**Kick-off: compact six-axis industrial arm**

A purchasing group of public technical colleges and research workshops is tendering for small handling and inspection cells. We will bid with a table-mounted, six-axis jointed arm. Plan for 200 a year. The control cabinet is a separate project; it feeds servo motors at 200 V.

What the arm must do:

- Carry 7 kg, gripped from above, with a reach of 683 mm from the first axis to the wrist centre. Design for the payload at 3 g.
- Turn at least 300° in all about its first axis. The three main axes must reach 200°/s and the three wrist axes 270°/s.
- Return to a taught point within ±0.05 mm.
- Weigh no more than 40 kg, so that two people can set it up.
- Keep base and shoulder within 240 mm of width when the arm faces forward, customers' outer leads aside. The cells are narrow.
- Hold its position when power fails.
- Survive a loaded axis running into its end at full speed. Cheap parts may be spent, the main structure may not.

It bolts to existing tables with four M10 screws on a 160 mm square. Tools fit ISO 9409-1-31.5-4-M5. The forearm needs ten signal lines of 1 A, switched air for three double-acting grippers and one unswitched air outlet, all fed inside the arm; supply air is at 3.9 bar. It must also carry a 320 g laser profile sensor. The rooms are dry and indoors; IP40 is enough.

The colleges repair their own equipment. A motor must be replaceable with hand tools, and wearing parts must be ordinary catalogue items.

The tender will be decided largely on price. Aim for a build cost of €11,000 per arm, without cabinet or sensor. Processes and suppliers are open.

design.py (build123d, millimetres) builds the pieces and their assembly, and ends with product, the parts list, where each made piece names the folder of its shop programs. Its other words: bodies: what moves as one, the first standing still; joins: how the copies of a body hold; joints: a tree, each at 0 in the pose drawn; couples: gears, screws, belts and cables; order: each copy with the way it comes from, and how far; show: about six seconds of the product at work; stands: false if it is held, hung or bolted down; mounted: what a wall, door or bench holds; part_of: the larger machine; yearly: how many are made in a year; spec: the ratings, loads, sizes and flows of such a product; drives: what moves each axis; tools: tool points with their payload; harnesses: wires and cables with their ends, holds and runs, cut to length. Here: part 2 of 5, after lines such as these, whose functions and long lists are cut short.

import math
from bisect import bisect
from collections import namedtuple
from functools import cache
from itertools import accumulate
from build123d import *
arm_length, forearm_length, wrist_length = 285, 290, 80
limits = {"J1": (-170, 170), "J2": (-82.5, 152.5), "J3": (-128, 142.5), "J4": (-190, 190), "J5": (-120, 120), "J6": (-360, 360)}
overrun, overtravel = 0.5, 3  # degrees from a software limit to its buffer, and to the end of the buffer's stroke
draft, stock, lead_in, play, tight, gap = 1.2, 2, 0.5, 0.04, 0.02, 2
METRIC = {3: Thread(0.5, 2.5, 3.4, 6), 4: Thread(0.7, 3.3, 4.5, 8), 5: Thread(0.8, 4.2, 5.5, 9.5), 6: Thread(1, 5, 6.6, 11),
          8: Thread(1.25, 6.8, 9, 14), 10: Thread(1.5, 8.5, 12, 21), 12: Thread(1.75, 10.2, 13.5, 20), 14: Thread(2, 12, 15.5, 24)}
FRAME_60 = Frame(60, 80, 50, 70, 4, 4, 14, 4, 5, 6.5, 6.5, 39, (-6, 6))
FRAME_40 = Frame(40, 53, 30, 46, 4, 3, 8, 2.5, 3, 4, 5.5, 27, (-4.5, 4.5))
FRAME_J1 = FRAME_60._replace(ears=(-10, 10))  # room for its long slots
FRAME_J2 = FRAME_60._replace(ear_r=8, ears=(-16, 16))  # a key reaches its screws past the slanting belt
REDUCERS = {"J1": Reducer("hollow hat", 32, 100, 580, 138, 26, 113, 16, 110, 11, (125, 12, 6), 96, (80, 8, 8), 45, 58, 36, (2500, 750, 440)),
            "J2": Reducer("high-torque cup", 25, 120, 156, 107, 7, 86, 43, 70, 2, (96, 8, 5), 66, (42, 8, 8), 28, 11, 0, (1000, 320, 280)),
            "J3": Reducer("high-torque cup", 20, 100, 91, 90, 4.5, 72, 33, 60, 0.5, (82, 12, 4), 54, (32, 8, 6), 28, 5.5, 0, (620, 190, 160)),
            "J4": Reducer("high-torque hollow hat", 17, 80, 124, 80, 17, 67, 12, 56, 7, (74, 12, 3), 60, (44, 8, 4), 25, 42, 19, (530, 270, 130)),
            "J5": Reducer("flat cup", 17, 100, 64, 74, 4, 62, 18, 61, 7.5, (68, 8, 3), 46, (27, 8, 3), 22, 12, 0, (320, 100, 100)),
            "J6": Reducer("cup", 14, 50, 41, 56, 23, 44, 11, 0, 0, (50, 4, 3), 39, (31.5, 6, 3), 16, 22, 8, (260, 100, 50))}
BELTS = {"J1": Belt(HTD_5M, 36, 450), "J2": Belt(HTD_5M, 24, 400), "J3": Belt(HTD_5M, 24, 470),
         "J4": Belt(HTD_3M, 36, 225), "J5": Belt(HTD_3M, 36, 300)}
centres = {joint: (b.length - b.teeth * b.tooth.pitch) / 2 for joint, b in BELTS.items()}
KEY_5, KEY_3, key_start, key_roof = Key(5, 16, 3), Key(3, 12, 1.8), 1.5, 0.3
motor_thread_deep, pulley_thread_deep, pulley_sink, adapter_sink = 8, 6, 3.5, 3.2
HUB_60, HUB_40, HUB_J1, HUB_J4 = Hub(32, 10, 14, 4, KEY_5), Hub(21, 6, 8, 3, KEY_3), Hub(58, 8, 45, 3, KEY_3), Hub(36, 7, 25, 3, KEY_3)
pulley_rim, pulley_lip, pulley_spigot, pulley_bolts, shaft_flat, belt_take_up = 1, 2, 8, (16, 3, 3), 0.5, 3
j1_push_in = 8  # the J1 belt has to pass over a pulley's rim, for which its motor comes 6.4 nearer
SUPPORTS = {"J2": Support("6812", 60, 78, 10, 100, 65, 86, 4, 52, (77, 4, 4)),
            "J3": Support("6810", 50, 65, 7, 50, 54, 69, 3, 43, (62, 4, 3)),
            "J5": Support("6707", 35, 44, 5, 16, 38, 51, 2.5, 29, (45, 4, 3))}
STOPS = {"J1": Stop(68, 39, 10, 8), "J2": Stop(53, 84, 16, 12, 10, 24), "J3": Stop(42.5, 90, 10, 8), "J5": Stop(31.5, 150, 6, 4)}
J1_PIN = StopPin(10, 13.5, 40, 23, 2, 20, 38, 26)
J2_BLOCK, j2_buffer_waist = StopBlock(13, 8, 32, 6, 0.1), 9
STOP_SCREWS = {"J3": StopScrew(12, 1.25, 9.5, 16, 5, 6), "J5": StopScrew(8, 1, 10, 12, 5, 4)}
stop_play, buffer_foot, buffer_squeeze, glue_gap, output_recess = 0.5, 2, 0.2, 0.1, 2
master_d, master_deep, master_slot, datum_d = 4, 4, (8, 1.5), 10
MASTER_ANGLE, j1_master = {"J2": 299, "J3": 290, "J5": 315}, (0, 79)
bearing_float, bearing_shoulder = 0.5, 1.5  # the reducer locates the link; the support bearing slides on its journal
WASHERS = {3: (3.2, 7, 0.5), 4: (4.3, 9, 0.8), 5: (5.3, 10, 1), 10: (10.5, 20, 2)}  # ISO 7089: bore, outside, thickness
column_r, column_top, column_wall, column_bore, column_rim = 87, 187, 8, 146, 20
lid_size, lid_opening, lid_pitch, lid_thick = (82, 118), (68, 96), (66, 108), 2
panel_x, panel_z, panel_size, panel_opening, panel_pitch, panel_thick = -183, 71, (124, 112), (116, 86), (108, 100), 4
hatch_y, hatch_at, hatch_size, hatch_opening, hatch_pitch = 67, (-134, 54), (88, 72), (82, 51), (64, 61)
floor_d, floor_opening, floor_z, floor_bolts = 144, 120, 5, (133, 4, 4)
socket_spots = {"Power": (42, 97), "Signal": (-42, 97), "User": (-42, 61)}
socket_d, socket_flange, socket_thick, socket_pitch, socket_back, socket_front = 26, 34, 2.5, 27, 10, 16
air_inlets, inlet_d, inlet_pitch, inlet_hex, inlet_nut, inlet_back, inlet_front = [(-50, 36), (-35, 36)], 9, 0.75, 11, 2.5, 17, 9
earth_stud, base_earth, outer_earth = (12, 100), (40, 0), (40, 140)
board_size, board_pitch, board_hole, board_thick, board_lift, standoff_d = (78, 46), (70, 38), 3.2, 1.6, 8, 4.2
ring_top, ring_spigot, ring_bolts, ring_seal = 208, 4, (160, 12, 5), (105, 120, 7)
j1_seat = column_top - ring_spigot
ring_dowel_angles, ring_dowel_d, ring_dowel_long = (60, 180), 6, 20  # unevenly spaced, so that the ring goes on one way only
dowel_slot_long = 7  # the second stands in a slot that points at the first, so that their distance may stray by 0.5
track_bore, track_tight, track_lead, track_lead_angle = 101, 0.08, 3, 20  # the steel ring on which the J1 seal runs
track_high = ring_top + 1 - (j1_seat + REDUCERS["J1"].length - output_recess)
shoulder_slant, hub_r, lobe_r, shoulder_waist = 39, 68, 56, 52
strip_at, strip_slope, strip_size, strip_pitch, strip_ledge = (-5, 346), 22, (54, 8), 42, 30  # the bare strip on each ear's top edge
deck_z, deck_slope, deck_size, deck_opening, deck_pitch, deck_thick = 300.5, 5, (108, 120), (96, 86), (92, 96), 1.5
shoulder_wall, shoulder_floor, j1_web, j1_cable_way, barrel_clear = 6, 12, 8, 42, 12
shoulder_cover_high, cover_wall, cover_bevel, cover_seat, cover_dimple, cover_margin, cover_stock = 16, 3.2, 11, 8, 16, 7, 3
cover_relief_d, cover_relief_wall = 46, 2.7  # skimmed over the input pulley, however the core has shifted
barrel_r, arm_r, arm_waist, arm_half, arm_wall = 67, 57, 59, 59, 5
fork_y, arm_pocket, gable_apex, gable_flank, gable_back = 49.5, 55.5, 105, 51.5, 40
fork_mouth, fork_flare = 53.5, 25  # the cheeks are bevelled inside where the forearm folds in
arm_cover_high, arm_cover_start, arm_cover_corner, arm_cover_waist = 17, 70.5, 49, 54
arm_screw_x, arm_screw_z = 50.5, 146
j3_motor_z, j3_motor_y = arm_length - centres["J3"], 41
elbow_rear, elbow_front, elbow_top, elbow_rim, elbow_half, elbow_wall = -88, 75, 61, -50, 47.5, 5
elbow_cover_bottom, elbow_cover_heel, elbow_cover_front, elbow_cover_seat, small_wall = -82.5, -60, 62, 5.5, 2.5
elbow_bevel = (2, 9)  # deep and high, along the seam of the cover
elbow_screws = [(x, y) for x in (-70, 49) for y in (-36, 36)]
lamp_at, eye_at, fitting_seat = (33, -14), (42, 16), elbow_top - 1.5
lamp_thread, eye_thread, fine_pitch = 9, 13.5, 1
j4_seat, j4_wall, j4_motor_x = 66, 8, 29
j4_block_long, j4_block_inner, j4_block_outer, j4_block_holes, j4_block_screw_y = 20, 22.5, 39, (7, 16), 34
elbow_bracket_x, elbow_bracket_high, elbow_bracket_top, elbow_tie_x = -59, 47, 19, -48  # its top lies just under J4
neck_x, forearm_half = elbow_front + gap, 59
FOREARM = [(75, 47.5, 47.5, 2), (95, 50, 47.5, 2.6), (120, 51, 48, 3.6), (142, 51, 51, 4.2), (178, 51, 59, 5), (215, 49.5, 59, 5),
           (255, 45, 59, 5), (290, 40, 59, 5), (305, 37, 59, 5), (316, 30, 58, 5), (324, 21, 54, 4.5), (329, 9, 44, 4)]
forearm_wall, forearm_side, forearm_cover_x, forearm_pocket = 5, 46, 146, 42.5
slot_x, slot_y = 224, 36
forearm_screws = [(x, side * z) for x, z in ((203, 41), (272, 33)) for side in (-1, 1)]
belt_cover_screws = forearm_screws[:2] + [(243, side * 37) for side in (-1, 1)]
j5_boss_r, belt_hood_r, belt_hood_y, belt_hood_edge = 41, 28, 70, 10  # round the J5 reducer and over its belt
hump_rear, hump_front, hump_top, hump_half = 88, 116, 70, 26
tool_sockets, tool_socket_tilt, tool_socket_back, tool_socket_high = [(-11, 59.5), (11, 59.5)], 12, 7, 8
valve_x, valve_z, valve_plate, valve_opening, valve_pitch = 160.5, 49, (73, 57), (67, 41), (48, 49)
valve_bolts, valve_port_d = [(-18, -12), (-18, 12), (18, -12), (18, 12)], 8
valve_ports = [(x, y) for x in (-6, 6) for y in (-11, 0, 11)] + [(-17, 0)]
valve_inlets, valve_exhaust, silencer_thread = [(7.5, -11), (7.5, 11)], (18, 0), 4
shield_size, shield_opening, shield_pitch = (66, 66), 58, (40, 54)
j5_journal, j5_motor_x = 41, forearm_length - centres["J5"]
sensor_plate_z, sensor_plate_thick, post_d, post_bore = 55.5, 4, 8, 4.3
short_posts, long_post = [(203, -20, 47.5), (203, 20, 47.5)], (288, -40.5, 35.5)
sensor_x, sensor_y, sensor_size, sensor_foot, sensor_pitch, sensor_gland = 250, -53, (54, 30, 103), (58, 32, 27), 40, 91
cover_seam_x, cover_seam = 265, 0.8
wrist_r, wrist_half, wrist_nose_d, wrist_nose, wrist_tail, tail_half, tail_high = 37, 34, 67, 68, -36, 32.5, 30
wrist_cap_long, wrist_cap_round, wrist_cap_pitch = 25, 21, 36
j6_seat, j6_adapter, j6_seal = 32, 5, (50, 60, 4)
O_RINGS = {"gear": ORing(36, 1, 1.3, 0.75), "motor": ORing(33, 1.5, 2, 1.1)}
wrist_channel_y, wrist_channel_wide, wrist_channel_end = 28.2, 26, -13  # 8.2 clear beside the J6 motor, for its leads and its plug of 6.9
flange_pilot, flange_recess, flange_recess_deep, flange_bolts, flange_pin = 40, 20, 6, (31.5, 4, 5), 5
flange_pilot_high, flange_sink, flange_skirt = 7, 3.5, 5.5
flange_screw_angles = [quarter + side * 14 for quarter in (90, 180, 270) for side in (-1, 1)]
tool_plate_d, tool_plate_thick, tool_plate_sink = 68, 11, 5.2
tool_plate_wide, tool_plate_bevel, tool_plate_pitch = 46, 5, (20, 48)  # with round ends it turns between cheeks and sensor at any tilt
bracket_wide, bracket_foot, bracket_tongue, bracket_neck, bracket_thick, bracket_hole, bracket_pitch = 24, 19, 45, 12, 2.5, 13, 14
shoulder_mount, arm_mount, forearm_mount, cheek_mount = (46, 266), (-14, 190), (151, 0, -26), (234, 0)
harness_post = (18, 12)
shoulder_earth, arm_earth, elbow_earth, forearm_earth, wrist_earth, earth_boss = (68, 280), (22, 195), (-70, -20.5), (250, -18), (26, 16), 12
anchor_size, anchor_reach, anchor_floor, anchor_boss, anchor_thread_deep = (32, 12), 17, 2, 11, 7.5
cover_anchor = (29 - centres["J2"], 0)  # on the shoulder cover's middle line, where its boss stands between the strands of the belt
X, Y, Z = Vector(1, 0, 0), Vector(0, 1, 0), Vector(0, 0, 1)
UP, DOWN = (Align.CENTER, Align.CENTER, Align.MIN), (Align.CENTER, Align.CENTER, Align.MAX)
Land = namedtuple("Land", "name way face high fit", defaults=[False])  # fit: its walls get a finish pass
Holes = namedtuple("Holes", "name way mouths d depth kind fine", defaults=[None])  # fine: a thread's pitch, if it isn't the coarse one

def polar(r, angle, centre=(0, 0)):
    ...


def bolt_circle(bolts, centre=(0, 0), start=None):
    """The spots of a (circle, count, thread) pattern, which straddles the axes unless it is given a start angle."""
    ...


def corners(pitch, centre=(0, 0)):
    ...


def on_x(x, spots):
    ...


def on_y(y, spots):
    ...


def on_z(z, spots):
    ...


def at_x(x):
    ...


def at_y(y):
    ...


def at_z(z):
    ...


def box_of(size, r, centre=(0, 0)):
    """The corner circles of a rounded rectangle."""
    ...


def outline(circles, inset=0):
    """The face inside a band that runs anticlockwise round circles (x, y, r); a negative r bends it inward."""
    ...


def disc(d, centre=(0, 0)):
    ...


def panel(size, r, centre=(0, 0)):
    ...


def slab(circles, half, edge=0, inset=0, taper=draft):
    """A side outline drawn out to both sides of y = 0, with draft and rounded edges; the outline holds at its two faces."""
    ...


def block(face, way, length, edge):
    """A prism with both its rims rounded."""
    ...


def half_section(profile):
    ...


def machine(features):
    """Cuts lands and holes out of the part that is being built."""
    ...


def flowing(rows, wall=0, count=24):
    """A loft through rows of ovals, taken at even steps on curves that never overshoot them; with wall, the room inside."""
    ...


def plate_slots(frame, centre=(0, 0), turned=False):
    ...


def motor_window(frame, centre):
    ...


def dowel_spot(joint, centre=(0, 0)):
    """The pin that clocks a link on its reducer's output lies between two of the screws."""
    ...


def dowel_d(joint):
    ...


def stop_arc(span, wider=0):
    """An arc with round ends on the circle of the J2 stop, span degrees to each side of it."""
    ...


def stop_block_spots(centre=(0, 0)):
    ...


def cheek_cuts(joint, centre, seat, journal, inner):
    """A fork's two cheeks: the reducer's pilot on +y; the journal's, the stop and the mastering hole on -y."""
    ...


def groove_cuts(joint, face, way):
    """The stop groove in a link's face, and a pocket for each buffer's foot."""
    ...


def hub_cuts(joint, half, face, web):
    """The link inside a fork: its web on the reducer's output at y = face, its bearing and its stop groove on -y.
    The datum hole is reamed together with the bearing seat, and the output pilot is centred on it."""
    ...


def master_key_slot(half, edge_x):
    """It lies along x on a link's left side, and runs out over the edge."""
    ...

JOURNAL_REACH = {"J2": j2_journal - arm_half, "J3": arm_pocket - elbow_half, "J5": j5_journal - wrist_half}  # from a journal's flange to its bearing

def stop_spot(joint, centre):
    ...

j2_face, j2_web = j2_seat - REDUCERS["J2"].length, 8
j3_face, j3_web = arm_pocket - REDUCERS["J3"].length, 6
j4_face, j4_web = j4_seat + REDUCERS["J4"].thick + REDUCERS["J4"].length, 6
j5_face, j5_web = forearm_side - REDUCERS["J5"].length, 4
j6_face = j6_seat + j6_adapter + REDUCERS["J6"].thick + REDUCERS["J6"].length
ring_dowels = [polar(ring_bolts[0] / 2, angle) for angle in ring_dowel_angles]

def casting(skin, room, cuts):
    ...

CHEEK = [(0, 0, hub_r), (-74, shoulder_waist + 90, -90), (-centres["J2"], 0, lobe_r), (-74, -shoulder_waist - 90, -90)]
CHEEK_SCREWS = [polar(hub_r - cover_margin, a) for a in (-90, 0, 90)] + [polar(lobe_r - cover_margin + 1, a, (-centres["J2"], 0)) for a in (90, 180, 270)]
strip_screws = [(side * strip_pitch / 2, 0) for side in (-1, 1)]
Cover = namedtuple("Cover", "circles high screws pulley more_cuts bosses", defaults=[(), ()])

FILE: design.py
SHOULDER_COVER = Cover(CHEEK, shoulder_cover_high, CHEEK_SCREWS, (0, 0), [Holes("anchor screw", Z, on_z(shoulder_cover_high, [cover_anchor]), 4, anchor_thread_deep, "tap")],
                       on_z(shoulder_cover_high - anchor_thread_deep - 4.5, [cover_anchor]))


def dome(cover, wall=0):
    with BuildPart() as body:
        extrude(at_z(-cover_stock) * outline(cover.circles, wall - 0.1), cover_stock + cover.high - wall, taper=2 * draft)
        chamfer(body.faces().sort_by(Axis.Z)[-1].edges(), cover_bevel - 0.5 * wall)
        fillet([edge for edge in body.edges() if edge.bounding_box().size.Z < 0.01 and edge.center().Z > 1], 7 - wall)
    return body.part


def cover_room(cover):
    with BuildPart() as room:
        add(dome(cover, cover_wall))
        with Locations(*on_z(-cover_stock, cover.screws)):
            Cone(5, 6, cover.high + cover_stock, align=UP, mode=Mode.SUBTRACT)
        with Locations(*on_z(cover_seat - cover_wall, cover.screws)):
            Cone(cover_dimple / 2 + 2, cover_dimple / 2 + 3, cover.high, align=UP, mode=Mode.SUBTRACT)
        for foot in cover.bosses:
            with Locations(foot):
                Cone(anchor_boss / 2 - 0.5, anchor_boss / 2 + 0.5, cover.high, align=UP, mode=Mode.SUBTRACT)
    return room.part


def cover_cuts(cover):
    return [Land("rim", -Z, outline(cover.circles, -35), cover_stock),
            Holes("pulley clearance", -Z, on_z(cover.high - cover_relief_wall - stock, [cover.pulley]), cover_relief_d, stock, "recess"),
            Holes("screw dimples", Z, on_z(cover.high, cover.screws), cover_dimple, cover.high - cover_seat, "flat"),
            Holes("screw holes", Z, on_z(cover_seat, cover.screws), METRIC[4].clear, cover_seat, "drill"),
            *cover.more_cuts]


def side_cover(cover):
    """A bevelled shell with its rim on z = 0, and a dimple for each screw."""
    return casting(dome(cover), cover_room(cover), cover_cuts(cover))


def make_shoulder_cover():
    return side_cover(SHOULDER_COVER)


# ================================================================ upper arm (origin: on J2; z points to J3)
J3_AT, J3_MOTOR = (0, arm_length), (0, j3_motor_z)
ARM = [(0, 0, barrel_r), (arm_waist + 150, 66, -150), (0, 125, arm_waist + 0.5), (0, arm_length, arm_r), (0, 125, arm_waist + 0.5), (-arm_waist - 150, 66, -150)]
ARM_SIDE = [(arm_waist - arm_cover_corner, arm_cover_start + arm_cover_corner, arm_cover_corner), (arm_cover_waist + 400, 222, -400), (0, arm_length, arm_r - 0.5),
             (-arm_cover_waist - 400, 222, -400), (arm_cover_corner - arm_waist, arm_cover_start + arm_cover_corner, arm_cover_corner)]
ARM_SCREWS = [(side * arm_screw_x, z) for z in (arm_screw_z, arm_length) for side in (-1, 1)]
ARM_COVER = Cover(ARM_SIDE, arm_cover_high, ARM_SCREWS, J3_AT, [Holes("reducer clearance", -Z, on_z(0, [J3_AT]), REDUCERS["J3"].flange + 2, stock, "recess")])


def gable(inset=0):
    """Side view of the arm below its fork: the front flank clears the forearm to the end of the buffer's stroke, the apex clears the elbow."""
    fold, back = math.radians(180 - limits["J3"][1] - overtravel), math.radians(gable_back)
    apex_r = (gable_apex * math.sin(fold) - gable_flank) / (1 - math.sin(fold))
    apex_z, drop = arm_length - gable_apex - apex_r, 260
    return outline([(0, apex_z, apex_r), *((drop * math.tan(flank), apex_z - drop, apex_r) for flank in (-back, fold))], inset)


@cache
def arm_skin():
    return slab(ARM, arm_half + stock, 3)


@cache
def arm_room():
    unit, support, stop = REDUCERS["J2"], SUPPORTS["J2"], STOPS["J2"]
    with BuildSketch() as pocket:
        add(outline(ARM_SIDE, arm_wall))
        with Locations(*ARM_SCREWS):
            Circle(5.5, mode=Mode.SUBTRACT)
    with BuildSketch() as fork:
        add(panel((200, 340), 5, (0, arm_length - 50)))
        add(gable(), mode=Mode.SUBTRACT)
    with BuildPart() as mouth:
        x, y = polar(15, fork_flare, (fork_mouth, fork_y))
        extrude(Face(Wire.make_polygon([(fork_mouth, -fork_y), (x, -y), (x, y), (fork_mouth, fork_y)])), arm_length + arm_r, dir=Z)
        extrude(Plane.XZ * fork.face(), arm_half, both=True, mode=Mode.INTERSECT)
    motor_bay = [(x, z + j3_motor_z, r) for x, z, r in plate_outline(FRAME_60)]
    with BuildPart() as room:
        add(slab(ARM, fork_y + 1, 5, arm_wall, 0))
        extrude(Plane.XZ * gable(arm_wall), arm_half, both=True, mode=Mode.INTERSECT)
        add(block(at_y(j2_face - j2_web - stock) * disc(unit.pilot + 6 + 2 * arm_wall), Y, 50, 5), mode=Mode.SUBTRACT)  # reducer cup
        add(block(at_y(stop.deep + arm_wall - arm_half) * disc(2 * (stop.r + stop.nose)), -Y, 30, 3), mode=Mode.SUBTRACT)  # boss for bearing and stop groove
        extrude(at_y(j3_motor_y - 8) * outline(motor_bay, -11), 30, dir=Y, mode=Mode.SUBTRACT)  # motor wall
        extrude(at_y(j2_face + output_recess + 1) * disc(unit.pilot + 6), 50, dir=Y)
        extrude(Plane.XZ * disc(support.outside - 7), 90, dir=-Y)
        extrude(Plane.XZ * panel((30, 36), 8, (-35, j3_motor_z + 1)), arm_half, dir=-Y)  # cable way beside the motor
        extrude(at_y(-fork_y - 4.5) * panel((24, 40), 8, (-33, j3_motor_z + 20)), 10, dir=-Y)
        for way, bore in ((Y, REDUCERS["J3"].pilot), (-Y, SUPPORTS["J3"].pilot)):
            extrude(at_y(way.Y * (arm_pocket + 1)) * pocket.face(), 30, dir=way)
            extrude(Plane.XZ * disc(bore - 2 * stock, J3_AT), arm_half, dir=way)
        extrude(at_y(j3_motor_y + stock) * outline(motor_bay, -2.5), 30, dir=Y)
        for spot, d in ((stop_spot("J3", J3_AT), STOP_SCREWS["J3"].head + 6), (arm_earth, earth_boss)):
            extrude(at_y(-arm_pocket) * disc(d, spot), arm_half + stock - arm_pocket, dir=-Y, mode=Mode.SUBTRACT)
        extrude(Plane.XZ * motor_window(FRAME_60, J3_MOTOR), arm_half, both=True)
        extrude(Plane.XZ * fork.face(), fork_y, both=True)
        add(mouth.part)
    return room.part


def arm_cuts():
    sides = [cut for way in (Y, -Y) for cut in (
        Land("side", way, at_y(way.Y * arm_half) * outline(ARM, -35), stock + 1),
        Holes("cover screws", way, on_y(way.Y * arm_half, ARM_SCREWS), 4, arm_half - fork_y, "tap through"))]
    return [*sides,
            Land("gate", -Z, at_z(-barrel_r) * panel((120, 200), 35), stock),
            *hub_cuts("J2", arm_half, j2_face, j2_web),
            Holes("reducer flange seat", Y, on_y(arm_half, [J3_AT]), REDUCERS["J3"].flange + 1, arm_half - arm_pocket, "recess"),
            Holes("journal flange seat", -Y, on_y(-arm_half, [J3_AT]), SUPPORTS["J3"].flange + 1, arm_half - arm_pocket, "recess"),
            Holes("earth screw", -Y, on_y(-arm_half, [arm_earth]), 4, arm_half - fork_y, "tap through"),
            *cheek_cuts("J3", J3_AT, arm_pocket, arm_pocket, fork_y),
            Land("motor pad", Y, at_y(j3_motor_y) * Pos(J3_MOTOR) * outline(plate_outline(FRAME_60), -1.5), stock + 1),
            Holes("motor plate screws", Y, on_y(j3_motor_y, plate_slots(FRAME_60, J3_MOTOR)), 5, 8, "tap through"),
            Holes("tie mount screw", -Y, on_y(-arm_pocket - 1, [arm_mount]), 3, arm_pocket + 1 - fork_y, "tap through")]


def make_upper_arm():
    return casting(arm_skin(), arm_room(), arm_cuts())


def make_arm_cover():
    return side_cover(ARM_COVER)


# ================================================================ elbow (origin: on J3; x along the forearm)
ELBOW = [(elbow_front + stock - 10, elbow_top - 11, 10), (-52, elbow_top - 11, 10), (elbow_rear + 25, 22, 24),
         (elbow_rear + 11, elbow_rim - 4, 10), (elbow_front + stock - 10, elbow_rim - 4, 10)]
j4_block_screws = [(j4_motor_x - back, side * j4_block_screw_y) for side in (-1, 1) for back in j4_block_holes]
elbow_bracket_screws = [(elbow_bracket_x - bracket_hole, side * bracket_pitch / 2) for side in (-1, 1)]


@cache
def elbow_skin():
    with BuildPart() as skin:
        add(slab(ELBOW, elbow_half - 0.5, 9))
        add(slab(box_of((300, 200), 5, (0, elbow_rim + 99)), 50), mode=Mode.INTERSECT)  # draft on the rim
        for side in (1, -1):
            y, (deep, high) = elbow_half - 0.5, elbow_bevel
            wedge = [(y + deep, elbow_rim + 2 * high), (y - 2 * deep, elbow_rim - high), (y + deep, elbow_rim - high)]
            extrude(Plane.YZ * Face(Wire.make_polygon([(side * u, v) for u, v in wedge])), 100, both=True, mode=Mode.SUBTRACT)
        add(slab([(0, 0, 47)], elbow_half + 1.5))  # machined lands round J3
    return skin.part


@cache
def elbow_room():
    unit, support, stop = REDUCERS["J3"], SUPPORTS["J3"], STOPS["J3"]
    inside = elbow_half - 0.5 - elbow_wall
    with BuildPart() as room:
        add(slab(ELBOW, inside, 4, elbow_wall, 0))
        extrude(at_z(elbow_rim - 30) * panel((136, 2 * inside - 2), 6, (-12, 0)), 40)
        split(bisect_by=at_x(j4_seat - j4_wall), keep=Keep.BOTTOM)
        add(block(at_y(j3_face - stock) * disc(unit.pilot + 5 + 2 * elbow_wall), Y, 40, 7), mode=Mode.SUBTRACT)  # reducer cup, stepped to pass the J4 motor
        add(block(at_y(j3_face - j3_web - stock) * disc(unit.output + 2 * j3_web + 2 * stock), Y, 30, 5), mode=Mode.SUBTRACT)
        add(block(at_y(stop.deep + elbow_wall - 0.5 - elbow_half) * disc(2 * (stop.r + stop.nose)), -Y, 20, 2), mode=Mode.SUBTRACT)  # boss for bearing and stop groove
        for size, centre in (((30, 100), (elbow_bracket_x - 21, 0)), ((26, 30), (54, 43)), ((26, 30), (54, -43))):  # screw ledges
            extrude(at_z(elbow_rim - 30) * panel(size, 5, centre), 40, mode=Mode.SUBTRACT)
        for side in (-1, 1):  # ledges for the motor blocks
            extrude(at_z(elbow_rim - 30) * panel((j4_block_long - 2, 30), 3, (j4_motor_x - sum(j4_block_holes) / 2, side * 43)), 44, mode=Mode.SUBTRACT)
        for spot, thread in ((eye_at, eye_thread), (lamp_at, lamp_thread)):
            add(block(at_z(fitting_seat - thread) * disc(18, spot), Z, 20, 3), mode=Mode.SUBTRACT)
        extrude(at_y(j3_face + output_recess + 1) * disc(unit.pilot + 5), 40, dir=Y)
        extrude(Plane.XZ * disc(support.outside - 6), 75, dir=-Y)
        extrude(at_x(j4_seat - j4_wall - 5) * disc(REDUCERS["J4"].cap - 2 * stock), 20, dir=X)
        extrude(at_x(j4_seat + stock) * disc(REDUCERS["J4"].flange - 2), 35, dir=X)
    return room.part


def elbow_cuts():
    unit = REDUCERS["J4"]
    return [*(Land("side land", way, at_y(way.Y * elbow_half) * disc(170), stock) for way in (Y, -Y)),
            *hub_cuts("J3", elbow_half, j3_face, j3_web),
            master_key_slot(elbow_half, elbow_front - 4),
            Land("front", X, at_x(elbow_front) * panel((170, 190), 35), 2 * stock),
            Holes("reducer flange seat", X, on_x(elbow_front, [(0, 0)]), unit.flange + 1, elbow_front - j4_seat, "recess"),
            Holes("reducer pilot", X, on_x(j4_seat, [(0, 0)]), unit.cap, j4_wall + 0.5, "seat"),
            Holes("reducer screws", X, on_x(j4_seat, bolt_circle(unit.bolts)), unit.bolts[2], j4_wall, "tap through"),
            Land("cover rim", -Z, at_z(elbow_rim) * panel((240, 170), 35, (-6, 0)), stock + 1),
            Holes("cover screws", -Z, on_z(elbow_rim, elbow_screws), 4, 8, "tap"),
            Holes("motor block screws", -Z, on_z(elbow_rim, j4_block_screws), 3, 9, "tap"),
            Holes("bracket screws", -Z, on_z(elbow_rim, elbow_bracket_screws), 3, 10, "tap through"),
            Holes("earth screw", -Z, on_z(elbow_rim, [elbow_earth]), 4, 10, "tap through"),
            Holes("eye bolt and lamp seats", Z, on_z(elbow_top + 1, [eye_at, lamp_at]), 18, elbow_top + 1 - fitting_seat, "flat"),
            Holes("eye bolt", Z, on_z(fitting_seat, [eye_at]), 6, eye_thread, "tap through"),
            Holes("lamp", Z, on_z(fitting_seat, [lamp_at]), 8, lamp_thread, "tap through", fine_pitch)]


def make_elbow_housing():
    return casting(elbow_skin(), elbow_room(), elbow_cuts())


def make_elbow_cover():
    side = [(elbow_rear + 10, elbow_rim + 4, 10), (elbow_cover_heel + 4, elbow_cover_bottom + 10, 10), (elbow_cover_front - 12, elbow_cover_bottom + 12, 12),
            (elbow_cover_front - 6, elbow_rim + 4, 10)]
    scoops = [[(x, y, 4.5), (x, 2 * y, 4.5)] for x, y in elbow_screws]  # the screws' wells are open to the sides
    with BuildPart() as hollow:
        add(slab(side, elbow_half - 1 - small_wall, 6, small_wall, 0))
        for scoop in scoops:
            extrude(at_z(elbow_rim + 5) * outline(scoop, -small_wall), 50, dir=-Z, mode=Mode.SUBTRACT)
    with BuildPart() as cover:
        add(slab(side, elbow_half - 1, 8.5, taper=0))
        add(hollow.part, mode=Mode.SUBTRACT)
        split(bisect_by=at_z(elbow_rim), keep=Keep.BOTTOM)
        for scoop in scoops:
            extrude(at_z(elbow_rim - elbow_cover_seat) * outline(scoop), 50, dir=-Z, mode=Mode.SUBTRACT)
        with Locations(*on_z(elbow_rim, elbow_screws)):
            Hole(METRIC[4].clear / 2)
    return cover.part


# ================================================================ forearm (origin: on J3; x along J4)
J5_AT, J5_MOTOR = (forearm_length, 0), (j5_motor_x, 0)
TOOL_WAY = X.rotate(Axis.Y, -tool_socket_tilt)
TOOL_SOCKETS = on_x(hump_front - 1.5, tool_sockets)
HUMP = [(hump_rear + 6, 40, 6), (hump_front + stock - 6, 40, 6), (hump_front + stock - 6, hump_top - 6, 6), (hump_rear + 17, hump_top - 6, 6)]


@cache
def forearm_shape():
    return flowing(FOREARM)


@cache
def forearm_skin():
    with BuildPart() as skin:
        add(forearm_shape())
        for way in (Y, -Y):  # where the covers lie
            step = Plane((forearm_cover_x + 101, way.Y * (forearm_side + 1.5), 0), X, way) * panel((200, 200), 5)
            extrude(step, 20, taper=-3, mode=Mode.SUBTRACT)
        add(slab(HUMP, hump_half, 5))
        extrude(-(Plane.XZ * disc(2 * j5_boss_r + 2, J5_AT)), forearm_side + 1.5, taper=draft)
        add(slab(box_of((400, 300), 10, (neck_x + 199.5, 0)), 60), mode=Mode.INTERSECT)  # draft on the neck's face
    return skin.part


@cache
def forearm_room():
    unit, web = REDUCERS["J4"], j4_face + j4_web
    inside = forearm_pocket - forearm_wall + 1
    pocket = [(forearm_cover_x + 16, 22, 11), (forearm_cover_x + 16, -22, 11), (j5_motor_x + 15, 0, 35.5), (forearm_length, 0, 27.5), (j5_motor_x + 15, 0, 35.5)]
    with BuildPart() as room:
        add(flowing(FOREARM[:7], forearm_wall, 14))
        extrude(at_x(web) * panel((2 * inside, 200), 5), slot_x - forearm_wall - web, dir=X, mode=Mode.INTERSECT)
        extrude(at_x(web) * disc(unit.output), stock, dir=X, mode=Mode.SUBTRACT)  # stock for the seats of the output screws
        add(block(at_z(forearm_mount[2]) * panel(harness_post, 4, forearm_mount[:2]), -Z, 40, 1), mode=Mode.SUBTRACT)  # post for the harness
        for x, y, z in short_posts:
            add(block(at_z(z - 9) * disc(12, (x, y)), Z, 20, 2), mode=Mode.SUBTRACT)
        add(block(at_z(30) * panel((9, 2 * hump_half - 12), 4, (hump_front - 10, 0)), Z, hump_top - 35, 2))
        extrude(at_z(30) * panel(valve_opening, 5, (valve_x, 0)), 45)
        extrude(at_x(j4_face - output_recess - 1) * disc(unit.flange + 4), 40, dir=-X)
        extrude(at_x(neck_x) * disc(26), 30, dir=X)
        extrude(at_x(slot_x - 10) * disc(shield_opening), 15, dir=X)
        extrude(Plane.XZ * motor_window(FRAME_40, J5_MOTOR), belt_hood_y, dir=Y)
        extrude(Plane.XZ * panel((64, 60), 10, (j5_motor_x - 8, 0)), forearm_side, dir=-Y)
        extrude(at_y(-forearm_pocket) * outline(pocket), 30, dir=-Y)
        for spot, d in ((stop_spot("J5", J5_AT), STOP_SCREWS["J5"].head + 4), (forearm_earth, earth_boss)):
            extrude(at_y(-slot_y) * disc(d, spot), forearm_side + 1.5 - slot_y, dir=-Y, mode=Mode.SUBTRACT)
        for way, bore in ((Y, REDUCERS["J5"].pilot), (-Y, SUPPORTS["J5"].pilot)):
            extrude(Plane.XZ * disc(bore - 2 * stock, J5_AT), belt_hood_y, dir=way)
        extrude(at_z(-100) * panel((160, 2 * slot_y), 2.5, (slot_x + 80, 0)), 200)  # the fork
    return room.part


def forearm_cuts():
    unit, deck_end = REDUCERS["J4"], valve_x + valve_plate[0] / 2 + 1
    sides = [cut for way, spots in ((Y, belt_cover_screws), (-Y, forearm_screws)) for cut in (
        Land("cover rim", way, at_y(way.Y * forearm_side) * panel((230, 180), 35, (forearm_cover_x + 115, 0)), 10),
        Holes("cover screws", way, on_y(way.Y * forearm_side, spots), 3, 6, "tap"))]
    return [*sides,
            Holes("journal flange seat", -Y, on_y(-forearm_side, [J5_AT]), SUPPORTS["J5"].flange + 1, forearm_side - j5_journal, "recess"),
            *cheek_cuts("J5", J5_AT, forearm_side, j5_journal, slot_y),
            Holes("motor plate screws", Y, on_y(forearm_side, plate_slots(FRAME_40, J5_MOTOR, True)), 3, 8, "tap through"),
            master_key_slot(FOREARM[0][2], neck_x),
            Holes("earth screw", -Y, on_y(-forearm_side, [forearm_earth]), 4, forearm_side - slot_y, "tap through"),
            Holes("tie mount screw", -Y, on_y(-forearm_pocket, [cheek_mount]), 3, forearm_pocket - slot_y, "tap through"),
            Land("neck", -X, at_x(neck_x) * disc(170), stock + 1),
            Holes("reducer clearance", -X, on_x(neck_x, [(0, 0)]), unit.flange + 2, j4_face - output_recess - neck_x, "recess"),
            Holes("output pilot", -X, on_x(j4_face - output_recess, [(0, 0)]), unit.output, output_recess, "seat"),
            Holes("output screws", -X, on_x(j4_face, bolt_circle(unit.output_bolts)), METRIC[4].clear, j4_web + stock, "drill"),
            Holes("output dowel", -X, on_x(j4_face, [dowel_spot("J4")]), dowel_d("J4") - tight, j4_web + stock, "ream"),
            Land("valve deck", Z, at_z(valve_z) * panel((deck_end - hump_front, 84), 9, ((deck_end + hump_front) / 2, 0)), hump_top + 1 - valve_z),
            Holes("valve plate screws", Z, on_z(valve_z, corners(valve_pitch, (valve_x, 0))), 3, 8, "tap through"),
            Holes("tie mount screw", Z, [Vector(forearm_mount)], 3, 9, "tap"),
            Holes("sensor post seats", Z, [Vector(x, y, z + 4) for x, y, z in (*short_posts, long_post)], post_d + 4, 4, "flat"),
            Holes("short post screws", Z, [Vector(post) for post in short_posts], 4, 9, "tap through"),
            Holes("long post screw", Z, [Vector(long_post)], 4, 7.2, "tap"),
            Holes("tool socket seats", TOOL_WAY, [mouth + TOOL_WAY * 5 for mouth in TOOL_SOCKETS], 14, 5, "flat"),
            Holes("tool sockets", TOOL_WAY, TOOL_SOCKETS, 8, tool_socket_back, "tap through", fine_pitch),
            Holes("output screw seats", X, on_x(j4_face + j4_web + stock, bolt_circle(unit.output_bolts)), WASHERS[4][1] + 1, stock, "flat"),
            Holes("shield screws", X, on_x(slot_x, corners(shield_pitch)), 3, forearm_wall, "tap through")]


def make_forearm():
    return casting(forearm_skin(), forearm_room(), forearm_cuts())


@cache
def flank(wall=0):
    """The forearm's own left flank, from the seam forward; with wall, the room inside."""
    with BuildPart() as body:
        add(flowing(FOREARM, wall))
        extrude(at_y(forearm_side - bool(wall)) * panel((220, 120), 5, (forearm_cover_x + (wall or 0.4) + 110, 0)), 20, dir=Y, mode=Mode.INTERSECT)
    return body.part


def belt_hood(wall=0):
    with BuildPart() as body:
        start = forearm_side - bool(wall)
        extrude(at_y(start) * outline([(*J5_MOTOR, belt_hood_r), (*J5_AT, j5_boss_r)], wall), belt_hood_y - wall - start, dir=Y)
        fillet(body.faces().sort_by(Axis.Y)[-1].edges(), belt_hood_edge - wall)
    return body.part


def forearm_cover(spots, *shapes):
    with BuildPart() as hollow:
        for shape in shapes:
            add(shape(small_wall))
        for spot in spots:
            extrude(at_y(forearm_side - 2) * disc(11, spot), 30, dir=Y, mode=Mode.SUBTRACT)
    with BuildPart() as cover:
        for shape in shapes:
            add(shape())
        add(hollow.part, mode=Mode.SUBTRACT)
        with Locations(*(Plane(mouth, z_dir=Y) for mouth in on_y(belt_hood_y, spots))):
            CounterBoreHole(METRIC[3].clear / 2, 3.2, belt_hood_y - forearm_side - 3)
    return cover.part


def make_belt_cover():
    return forearm_cover(belt_cover_screws, flank, belt_hood)


def make_cable_cover():
    with BuildPart() as seam:  # it parts the cheek from its round end
        extrude(at_x(cover_seam_x) * panel((150, 150), 5), cover_seam, dir=X)
        add(flowing(FOREARM, cover_seam), mode=Mode.SUBTRACT)
    with BuildPart() as cover:
        add(forearm_cover(forearm_screws, flank).mirror(Plane.XZ))
        add(seam.part, mode=Mode.SUBTRACT)
    return cover.part


# ================================================================ wrist (origin: the wrist centre; x points to the flange)
wrist_cap_screws = [(side * wrist_cap_pitch / 2, tail_high - 3.5) for side in (-1, 1)]


@cache
def wrist_skin():
    with BuildPart() as skin:
        extrude(Plane.YZ * disc(wrist_nose_d), wrist_nose + 5, dir=X)
        add(slab(box_of((2 * wrist_nose + 3, 100), 5), wrist_half), mode=Mode.INTERSECT)  # draft on the nose's face
        add(slab([(0, 0, wrist_r)], wrist_half + 1.5, 2))
        add(slab(box_of((-wrist_tail + 3, 2 * tail_high), 3, ((wrist_tail - 3) / 2, 0)), tail_half, 2.5))
    return skin.part


@cache
def wrist_room():
    web, side = j5_face - j5_web - stock, wrist_channel_y - stock
    with BuildPart() as room:
        extrude(at_x(wrist_tail - 25) * panel((web + side, 45), 5, ((web - side) / 2, 0)), 45 - wrist_tail, dir=X)
        extrude(Plane.YZ * panel((FRAME_40.side + 3, FRAME_40.side + 3), 4), j6_seat + 5, dir=X)
        extrude(at_x(j6_seat + stock) * disc(REDUCERS["J6"].flange - 2 * stock), 65, dir=X)
        extrude(at_y(j5_face + output_recess + 1) * disc(REDUCERS["J5"].pilot - 2), 25, dir=Y)
        extrude(Plane.XZ * disc(SUPPORTS["J5"].outside - 4), 55, dir=-Y)
    return room.part


def wrist_cuts():
    return [*(Land("side", way, at_y(way.Y * wrist_half) * disc(150), stock) for way in (Y, -Y)),
            *hub_cuts("J5", wrist_half, j5_face, j5_web),
            master_key_slot(wrist_nose_d / 2, wrist_nose),
            Land("tail", -X, at_x(wrist_tail - 1) * disc(160), 2 * stock),
            Land("cable channel", -X, at_x(wrist_channel_end) * panel((12, wrist_channel_wide), 4.5, (6 - wrist_channel_y, 0)), wrist_channel_end - wrist_tail + 1),
            Holes("cap screws", -X, on_x(wrist_tail - 1, wrist_cap_screws), 3, 6, "tap"),
            Holes("earth screw", -X, on_x(wrist_tail - 1, [wrist_earth]), 3, 6, "tap"),
            Land("nose", X, at_x(wrist_nose) * disc(140), stock + 1),
            Holes("seal seat", X, on_x(wrist_nose, [(0, 0)]), j6_seal[1], j6_seal[2], "seat"),
            Holes("drive seat", X, on_x(wrist_nose - j6_seal[2], [(0, 0)]), REDUCERS["J6"].flange, wrist_nose - j6_seal[2] - j6_seat, "seat"),
            Holes("reducer screws", X, on_x(j6_seat, bolt_circle(REDUCERS["J6"].bolts, start=0)), 3, 8, "tap")]


def make_wrist_housing():
    return casting(wrist_skin(), wrist_room(), wrist_cuts())


def make_wrist_cap():
    def shell(wall):
        with BuildPart() as body:
            Box(2 * (tail_high - wall), 2 * (tail_half - wall), wrist_cap_long - wall, align=UP)
            fillet(body.edges().filter_by(Axis.Y).group_by(Axis.Z)[-1], wrist_cap_round - wall)
            fillet([edge for edge in body.edges() if abs(edge.center().Y) > 1 and edge.center().Z > 1], 3.5 - wall)
        return body.part

    spots = [(z, y) for y, z in wrist_cap_screws]
    with BuildPart() as hollow:
        add(shell(small_wall))
        with Locations(*spots):
            Cylinder(5, wrist_cap_long, align=UP, mode=Mode.SUBTRACT)
    with BuildPart() as cap:
        add(shell(0))
        add(hollow.part, mode=Mode.SUBTRACT)
        with Locations(*spots):
            Hole(METRIC[3].clear / 2)
        with BuildSketch(at_z(3)):
            with Locations(*((x + 3, y) for x, y in spots)):
                SlotCenterToCenter(6, 6.4)
        extrude(amount=wrist_cap_long, mode=Mode.SUBTRACT)
    return cap.part


# ================================================================ turned pieces
def turned(profile, cuts=()):
    with BuildPart() as piece:
        revolve(half_section(profile), Axis.Z)
        machine(cuts)
    return piece.part


def sunk_screws(z, spots, thread, through, sink):
    return [Holes("screw holes", Z, on_z(z, spots), METRIC[thread].clear, through, "drill"), Holes("counterbores", Z, on_z(z, spots), METRIC[thread].sink, sink, "flat")]


ring_high, ring_sink, dowel_slot_deep = ring_top - j1_seat, 4, ring_dowel_long / 2 + 1


def ring_profile():
    bore, seal, spigot = REDUCERS["J1"].pilot / 2, ring_seal[1] / 2, (column_bore - 3 * play) / 2
    return [(bore, 0, lead_in), (spigot, 0, lead_in), (spigot, ring_spigot), (column_r, ring_spigot, lead_in), (column_r, ring_high, 1),
            (seal, ring_high, lead_in), (seal, ring_high - ring_seal[2]), (bore, ring_high - ring_seal[2])]


def dowel_slot():
    first, second = (Vector(spot) for spot in ring_dowels)
    with BuildSketch() as slot:
        with Locations(second):
            SlotOverall(dowel_slot_long, ring_dowel_d, rotation=X.get_angle(first - second))
    return slot.face()

def ring_cuts():
    return [*sunk_screws(ring_high, bolt_circle(ring_bolts), ring_bolts[2], ring_high - ring_spigot, ring_sink),
            *groove_cuts("J1", at_z(ring_high), Z),
            Holes("mastering hole", Z, on_z(ring_high, [j1_master]), master_d, master_deep, "ream blind"),
            Holes("dowel holes", Z, on_z(ring_high, ring_dowels), ring_dowel_d, ring_high - ring_spigot, "ream"),
            Land("dowel slot", -Z, at_z(ring_spigot + dowel_slot_deep) * dowel_slot(), dowel_slot_deep, fit=True),
            Holes("reducer screws", -Z, on_z(0, bolt_circle(REDUCERS["J1"].bolts)), 6, 11, "tap")]


def make_j1_ring():
    return turned(ring_profile(), ring_cuts())


def journal_profile(joint):
    s = SUPPORTS[joint]
    bearing, pilot, seat = s.thick + JOURNAL_REACH[joint], (s.pilot - play) / 2, (s.bore - play / 2) / 2
    shoulder, end = bearing - bearing_float, bearing + s.wide
    return [(s.way / 2, 0, 1.5), (s.flange / 2, 0, 0.3), (s.flange / 2, s.thick, 0.3), (pilot, s.thick), (pilot, shoulder, 0.3), (seat, shoulder),
            (seat, end, lead_in), (s.way / 2, end, 1.5)]


def journal_cuts(joint):
    s = SUPPORTS[joint]
    return [Holes("screw holes", -Z, on_z(0, bolt_circle(s.bolts)), METRIC[s.bolts[2]].clear, s.thick, "drill")]


def make_j2_journal():
    return turned(journal_profile("J2"), journal_cuts("J2"))


def make_j3_journal():
    return turned(journal_profile("J3"), journal_cuts("J3"))


def make_j5_journal():
    return turned(journal_profile("J5"), journal_cuts("J5"))


def stop_screw_profile(joint):
    """Head, fine thread and plain nose; z = 0 is the top of the head."""
    screw, stop = STOP_SCREWS[joint], STOPS[joint]
    neck = screw.high + screw.grip
    tip = neck + gap + stop.deep - stop_play
    return [(0, 0), (screw.head / 2, 0, 1), (screw.head / 2, screw.high), (screw.thread / 2, screw.high), (screw.thread / 2, neck, screw.pitch / 2),
            (stop.nose / 2, neck), (stop.nose / 2, tip, lead_in), (0, tip)]


def thread_relief(screw):
    """Its diameter and width."""
    return screw.thread - 1.4 * screw.pitch, 2 * screw.pitch


def key_socket(screw):
    """The depths of the hexagon, and of the drilled room for its chips."""
    return screw.key / 2 + 1, screw.key / 2 + 2


def stop_screw(joint):
    screw = STOP_SCREWS[joint]
    relief_d, relief_wide = thread_relief(screw)
    with BuildPart() as piece:
        revolve(half_section(stop_screw_profile(joint)), Axis.Z)
        with BuildSketch(at_z(screw.high)):
            Circle(screw.head / 2)
            Circle(relief_d / 2, mode=Mode.SUBTRACT)
        extrude(amount=relief_wide, mode=Mode.SUBTRACT)
        with BuildSketch():
            RegularPolygon(screw.key / 2 + 0.05, 6, major_radius=False)
        extrude(amount=key_socket(screw)[0], mode=Mode.SUBTRACT)
        machine(stop_screw_cuts(joint))
    return piece.part


def stop_screw_cuts(joint):
    screw = STOP_SCREWS[joint]
    return [Holes("key socket", -Z, [Vector()], screw.key, key_socket(screw)[1], "flat")]


def stop_pin_profile():
    """Nose, tapered stem, collar and shank; z = 0 is the tip."""
    pin, nose = J1_PIN, STOPS["J1"].nose / 2
    seat = pin.free + pin.collar_high
    return [(0, 0), (nose, 0, lead_in), (nose, pin.nose_long), (pin.root / 2, pin.free - 2), (pin.root / 2 + 0.6, pin.free - 0.6), (pin.root / 2 + 2, pin.free),
            (pin.collar / 2, pin.free, 0.3), (pin.collar / 2, seat, 0.3), (pin.shank / 2, seat), (pin.shank / 2, seat + pin.grip, 1), (0, seat + pin.grip)]


def make_j1_stop_pin():
    return turned(stop_pin_profile())


def seal_track_profile(more=0):
    """z = 0 is the end that enters the seal; more is stock for grinding."""
    bore, track, slope = track_bore / 2, ring_seal[0] / 2, math.tan(math.radians(track_lead_angle))
    return [(bore, 0, 0.2), (track - track_lead * slope, 0), (track + more, track_lead + more / slope), (track + more, track_high, 0.3 + more), (bore, track_high, lead_in)]


def make_j1_seal_track():
    return turned(seal_track_profile())


def make_j3_stop_screw():
    return stop_screw("J3")


def make_j5_stop_screw():
    return stop_screw("J5")


def buffer(stop):
    """Urethane, 95 Shore A: a round foot, and on it a pad that fills the groove's end and cups the nose, which comes from -x."""
    wide = stop.nose + 2 * stop_play
    with BuildPart() as piece:
        with BuildSketch():
            Circle(wide / 2)
            Rectangle(wide, wide + 2, align=(Align.MIN, Align.CENTER), mode=Mode.INTERSECT)
            with Locations((-stop.reach, 0)):
                Circle(stop.nose / 2, mode=Mode.SUBTRACT)
        extrude(amount=stop.deep - stop_play)
        Cylinder((wide - 1 + buffer_squeeze) / 2, buffer_foot, align=DOWN)
    return piece.part


def make_stop_buffer():
    """J1 and J3 take the same."""
    return buffer(STOPS["J1"])


def make_j5_buffer():
    return buffer(STOPS["J5"])


Sleeve = namedtuple("Sleeve", "flange thick wall bell bell_high")
SLEEVES = {"J1": Sleeve(50, 3, 2, j1_cable_way - 0.5, shoulder_floor + stock), "J4": Sleeve(32, 2.5, 1, 24, j4_web + stock + 1)}


def sleeve_profile(joint):
    """The tube that keeps the harness off a hollow reducer's fast shaft; its flange is caught under the link, and its bell mouth lines the link's hole."""
    unit, sleeve = REDUCERS[joint], SLEEVES[joint]
    outside, rim, face = unit.bore / 2 - 0.5, sleeve.flange / 2 - 0.05, sleeve.bell_high
    back, end = face + sleeve.thick - 0.1, face + unit.length + unit.shaft_end + 3
    return [(sleeve.bell / 2 - 1.5, 0, 0.7), (sleeve.bell / 2, 0, 0.3), (sleeve.bell / 2, face), (rim, face, 0.3), (rim, back, 0.3), (outside, back),
            (outside, end, 0.2), (outside - sleeve.wall, end, 0.5), (outside - sleeve.wall, face)]


def make_j1_sleeve():
    return turned(sleeve_profile("J1"))


def make_j4_sleeve():
    return turned(sleeve_profile("J4"))


def tip_radius(belt):
    return round(belt.teeth * belt.tooth.pitch / math.tau - belt.tooth.line, 2)


def pulley_profile(belt, hub=None):
    """With a hub: hub, rim, teeth. Without: teeth, rim. The two pulleys of a belt have their rims on opposite sides."""
    tip, wide = tip_radius(belt), belt.tooth.width + 1
    rim = tip + pulley_lip
    if hub:
        start = hub.length + pulley_rim
        return [(hub.bore / 2, 0, lead_in), (hub.d / 2, 0, 0.3), (hub.d / 2, hub.length), (rim, hub.length), (rim, start), (tip, start),
                (tip, start + wide, 0.3), (hub.bore / 2, start + wide, 0.3)]
    return [(pulley_spigot / 2, 0, lead_in), (tip, 0, 0.3), (tip, wide), (rim, wide), (rim, wide + pulley_rim, 0.3), (pulley_spigot / 2, wide + pulley_rim, 0.3)]


def pulley_groove(belt, hub=None):
    tooth, tip = belt.tooth, tip_radius(belt)
    r, corner = tooth.groove / 2, tooth.pitch / 10  # the teeth's corners are rounded, to spare the belt
    centre = tip - corner + 0.05
    angle = math.degrees(math.asin((r + corner) / centre))
    flank = [(*polar(centre, -angle), -corner), (*polar(tip + r + 0.15, -angle), r)]
    slot = outline([(tip - tooth.depth + r, 0, r), *flank, *((x, -y, radius) for x, y, radius in reversed(flank))])
    return Land("teeth", Z if hub else -Z, at_z(hub.length + pulley_rim if hub else tooth.width + 1) * slot, tooth.width + 1)


def key_top(hub):
    return hub.bore / 2 - hub.key.sunk + hub.key.side


def pulley_long(belt, hub):
    return hub.length + pulley_rim + belt.tooth.width + 1


def pulley_cuts(belt, hub=None):
    if hub:
        return [Holes("set screw", way, [way * (hub.d / 2) + Z * (hub.length / 2)], hub.thread, (hub.d - hub.bore) / 2 + 1, "tap through") for way in (X, Y)]
    high = belt.tooth.width + 1 + pulley_rim
    return sunk_screws(high, bolt_circle(pulley_bolts), pulley_bolts[2], high, pulley_sink)


def pulley(belt, hub=None):
    groove = pulley_groove(belt, hub)
    with BuildPart() as piece:
        revolve(half_section(pulley_profile(belt, hub)), Axis.Z)
        with PolarLocations(0, belt.teeth):
            add(Solid.extrude(groove.face, groove.way * groove.high), mode=Mode.SUBTRACT)
        machine(pulley_cuts(belt, hub))
        if hub:
            Box(key_top(hub) + key_roof, hub.key.side, pulley_long(belt, hub), align=(Align.MIN, Align.CENTER, Align.MIN), mode=Mode.SUBTRACT)
    return piece.part


def make_j1_motor_pulley():
    return pulley(BELTS["J1"], HUB_60)


def make_j1_input_pulley():
    return pulley(BELTS["J1"], HUB_J1)


def make_arm_motor_pulley():
    return pulley(BELTS["J2"], HUB_60)


def make_arm_input_pulley():
    return pulley(BELTS["J2"])


def make_wrist_motor_pulley():
    return pulley(BELTS["J4"], HUB_40)


def make_j4_input_pulley():
    return pulley(BELTS["J4"], HUB_J4)


def make_j5_input_pulley():
    return pulley(BELTS["J5"])


def motor_spots(frame):
    return bolt_circle((frame.circle, frame.bolts, frame.thread))


def adapter_profile():
    bore, outside = FRAME_40.pilot / 2, (REDUCERS["J6"].flange - play) / 2
    return [(bore, 0, 0.3), (outside, 0, lead_in), (outside, j6_adapter, 0.3), (bore, j6_adapter, 0.3)]


def o_ring_groove(ring, z, way):
    with BuildSketch() as floor:
        Circle(ring.bore / 2 + ring.groove_wide)
        Circle(ring.bore / 2, mode=Mode.SUBTRACT)
    return Land("O-ring groove", way, at_z(z - way.Z * ring.groove_deep) * floor.face(), ring.groove_deep)


def adapter_cuts():
    return [*sunk_screws(j6_adapter, motor_spots(FRAME_40), 3, j6_adapter, adapter_sink),
            o_ring_groove(O_RINGS["gear"], j6_adapter, Z), o_ring_groove(O_RINGS["motor"], 0, -Z),
            Holes("reducer screws", Z, on_z(j6_adapter, bolt_circle(REDUCERS["J6"].bolts, start=0)), METRIC[3].clear, j6_adapter, "drill")]


def make_j6_adapter():
    return turned(adapter_profile(), adapter_cuts())


flange_thick = wrist_length - j6_face
flange_high = flange_thick + output_recess + flange_skirt
flange_screws = [polar(flange_bolts[0] / 2, angle) for angle in flange_screw_angles]


def flange_profile():
    track = flange_high - flange_pilot_high
    return [(0, 0), (j6_seal[0] / 2, 0, lead_in), (j6_seal[0] / 2, track, 1), (flange_pilot / 2, track), (flange_pilot / 2, flange_high, lead_in), (0, flange_high)]


def flange_cuts():
    unit, (x, y) = REDUCERS["J6"], dowel_spot("J6")
    return [Holes("reducer clearance", -Z, [Vector()], unit.pilot + 1, flange_skirt, "recess"),
            Holes("output pilot", -Z, on_z(flange_skirt, [(0, 0)]), unit.output, output_recess, "seat"),
            Holes("centre recess", Z, on_z(flange_high, [(0, 0)]), flange_recess, flange_recess_deep, "seat"),
            Holes("tool screws", Z, on_z(flange_high, bolt_circle(flange_bolts)), flange_bolts[2], flange_thick, "tap through"),
            Holes("pin hole", Z, on_z(flange_high, [(flange_bolts[0] / 2, 0)]), flange_pin, flange_thick, "ream"),
            Holes("output dowel", Z, on_z(flange_high, [(x, -y)]), dowel_d("J6") - tight, flange_thick, "ream"),
            *sunk_screws(flange_high, flange_screws, 3, flange_thick, flange_sink)]


def make_tool_flange():
    return turned(flange_profile(), flange_cuts())


# ================================================================ milled pieces
def tool_plate_profile():
    return [(0, 0), (tool_plate_d / 2, 0, tool_plate_bevel), (tool_plate_d / 2, tool_plate_thick, 0.3), (0, tool_plate_thick)]


def tool_plate_cuts():
    high = tool_plate_thick
    return [*(Land("flat", way, at_x(way.X * tool_plate_wide / 2) * disc(2 * tool_plate_d), tool_plate_d / 2) for way in (X, -X)),
            Holes("flange pilot", -Z, [Vector()], flange_pilot + play, output_recess, "seat"),
            *sunk_screws(high, bolt_circle(flange_bolts), flange_bolts[2], high, tool_plate_sink),
            Holes("pin hole", Z, on_z(high, [(flange_bolts[0] / 2, 0)]), flange_pin - tight, high, "ream"),
            Holes("gripper screws", Z, on_z(high, corners(tool_plate_pitch)), 5, high, "tap through")]


def make_tool_plate():
    return turned(tool_plate_profile(), tool_plate_cuts())


stop_block_high = J2_BLOCK.flange + J2_BLOCK.grip + gap + STOPS["J2"].deep - stop_play


def stop_block_cuts():
    return [Holes("screw holes", Z, on_z(J2_BLOCK.flange, stop_block_spots()), METRIC[J2_BLOCK.thread].clear, J2_BLOCK.flange, "drill")]


def make_j2_stop_block():
    """A flange, and on it the nose that reaches through the cheek; the origin lies on J2."""
    with BuildPart() as piece:
        extrude(stop_arc(J2_BLOCK.screw_span), J2_BLOCK.flange, dir=Z)
        extrude(stop_arc(STOPS["J2"].span), stop_block_high, dir=Z)
        chamfer(piece.faces().sort_by(Axis.Z)[-1].edges(), lead_in)
        machine(stop_block_cuts())
    return piece.part


j2_buffer_high, j2_buffer_foot_d = STOPS["J2"].deep - stop_play, STOPS["J2"].nose + 2 * stop_play - 1 - glue_gap


def j2_buffer_outline():
    """A head that fills the groove's end, and a waist that cups the nose, which comes from -x."""
    stop = STOPS["J2"]
    head = stop.nose + 2 * stop_play - glue_gap
    with BuildSketch() as plan:
        Circle(head / 2)
        with Locations((-stop.reach / 2, 0)):
            Rectangle(stop.reach, j2_buffer_waist)
        with Locations((-stop.reach, 0)):
            Circle(stop.nose / 2, mode=Mode.SUBTRACT)
        fillet([corner for corner in plan.vertices() if -head / 2 < corner.X < 0], 3.5)
    return plan.face()


def make_j2_buffer():
    with BuildPart() as piece:
        extrude(j2_buffer_outline(), j2_buffer_high, dir=Z)
        Cylinder(j2_buffer_foot_d / 2, buffer_foot, align=DOWN)
    return piece.part


j4_block_high = 2 * (centres["J4"] + elbow_rim)


def motor_block_outline():
    return panel((j4_block_long, j4_block_outer - j4_block_inner), 1, (-j4_block_long / 2, (j4_block_outer + j4_block_inner) / 2))


def motor_block_cuts():
    high = j4_block_high
    return [Holes("screw holes", Z, on_z(high, [(-back, j4_block_screw_y) for back in j4_block_holes]), METRIC[3].clear, high, "drill"),
            Holes("motor plate screws", X, on_x(0, [(FRAME_40.ear, high / 2 + along) for along in FRAME_40.ears]), FRAME_40.plate_thread, 6, "tap")]


def make_j4_motor_block():
    """Two of these hang under the elbow; the motor's plate slides on their faces at x = 0."""
    with BuildPart() as piece:
        extrude(motor_block_outline(), j4_block_high)
        machine(motor_block_cuts())
    return piece.part


# ================================================================ sheet pieces
def plate(face, thick, holes, cuts=()):
    """A flat piece; holes: (diameter, spots), cut with its outline."""
    with BuildPart() as piece:
        with BuildSketch():
            add(face)
            for d, spots in holes:
                with Locations(*spots):
                    Circle(d / 2, mode=Mode.SUBTRACT)
        extrude(amount=thick)
        machine(cuts)
    return piece.part


def plate_outline(frame):
    """A motor plate: four lobes for the motor's screws and an ear on either side."""
    lobe = frame.circle / 2 / math.sqrt(2)
    half = [(lobe, -lobe, frame.lobe_r), *((frame.ear, along, frame.ear_r) for along in frame.ears), (lobe, lobe, frame.lobe_r)]
    return half + [(-x, y, r) for x, y, r in reversed(half)]


def motor_plate(frame, belt_angle, longer=0):
    """longer is added to the slots and ears on +y, so that the motor can be pushed further in."""
    with BuildPart() as piece:
        with BuildSketch():
            add(outline(plate_outline(frame._replace(ears=(frame.ears[0], frame.ears[1] + 1.25 * longer)))))
            Circle(frame.pilot / 2 + 0.15, mode=Mode.SUBTRACT)
            with Locations(*motor_spots(frame)):
                Circle(METRIC[frame.thread].clear / 2, mode=Mode.SUBTRACT)
            with Locations(*plate_slots(frame, (0, longer / 2))):
                SlotCenterToCenter(belt_take_up + longer, METRIC[frame.plate_thread].clear, belt_angle, mode=Mode.SUBTRACT)
        extrude(amount=frame.plate)
    return piece.part


def make_motor_plate():
    return motor_plate(FRAME_60, 90)


def make_j1_motor_plate():
    return motor_plate(FRAME_J1, 90, j1_push_in - belt_take_up / 2)


def make_j2_motor_plate():
    return motor_plate(FRAME_J2, -shoulder_slant)


def make_wrist_motor_plate():
    return motor_plate(FRAME_40, 90)


def make_box_lid():
    return plate(panel(lid_size, 6), lid_thick, [(METRIC[4].clear, corners(lid_pitch))])


def make_deck_lid():
    return plate(panel(deck_size, 6), deck_thick, [(METRIC[3].clear, corners(deck_pitch))])


def make_ear_strip():
    return plate(panel(strip_size, 2), deck_thick, [(METRIC[3].clear, strip_screws)])


def make_battery_hatch():
    return plate(panel(hatch_size, 6), lid_thick, [(METRIC[4].clear, corners(hatch_pitch)), (standoff_d, corners(board_pitch))])


socket_screws = [spot for centre in socket_spots.values() for spot in corners((socket_pitch, socket_pitch), centre)]


def on_panel(spots):
    return [(y, z - panel_z) for y, z in spots]


def connector_plate_cuts():
    return [Holes(name, Z, on_z(panel_thick, on_panel(spots)), d, panel_thick, "tap through") for name, d, spots in (("socket screws", 3, socket_screws), ("earth screw", 4, [earth_stud]))]


def make_connector_plate():
    holes = [(METRIC[4].clear, corners(panel_pitch)), (socket_d + 0.4, on_panel(socket_spots.values())), (inlet_d + 0.5, on_panel(air_inlets))]
    return plate(panel(panel_size, 6), panel_thick, holes, connector_plate_cuts())


def make_floor_plate():
    return plate(disc(floor_d), lid_thick, [(METRIC[4].clear, bolt_circle(floor_bolts))])


def make_valve_plate():
    return plate(panel(valve_plate, 4), lid_thick, [(METRIC[3].clear, corners(valve_pitch) + valve_bolts), (valve_port_d + 0.5, [*valve_ports, valve_exhaust])])


def make_fork_shield():
    return plate(panel(shield_size, 5), deck_thick, [(METRIC[3].clear, corners(shield_pitch))])


sensor_screws = [(sensor_x + side * sensor_pitch / 2, sensor_y) for side in (-1, 1)]


def make_sensor_plate():
    """An L that lies across the forearm and along one cheek, and leaves the fork free for the wrist."""
    rear, front, near, inner, far = short_posts[0][0] - 15, long_post[0] + 7, sensor_y - sensor_foot[1] / 2, -wrist_half - 1.5, 40
    face = outline([(rear + 3, near + 3, 3), (front - 3, near + 3, 3), (front - 3, inner - 3, 3), (rear + 28, inner + 3, -3), (rear + 22, far - 3, 3), (rear + 3, far - 3, 3)])
    return plate(face, sensor_plate_thick, [(METRIC[4].clear, [post[:2] for post in (*short_posts, long_post)] + sensor_screws)])


def bracket_flat(foot, tongue):
    """The blank: the foot lies toward +x; the tongue has a waist for the tie."""
    with BuildSketch() as flat:
        add(panel((foot + tongue, bracket_wide), 3, ((foot - tongue) / 2, 0)))
        for side in (-1, 1):
            add(panel((20, bracket_wide), 2, (15 - tongue, side * (bracket_wide + bracket_neck) / 2)), mode=Mode.SUBTRACT)
            add(disc(METRIC[3].clear, (foot - bracket_foot + bracket_hole, side * bracket_pitch / 2)), mode=Mode.SUBTRACT)
    return flat.face()
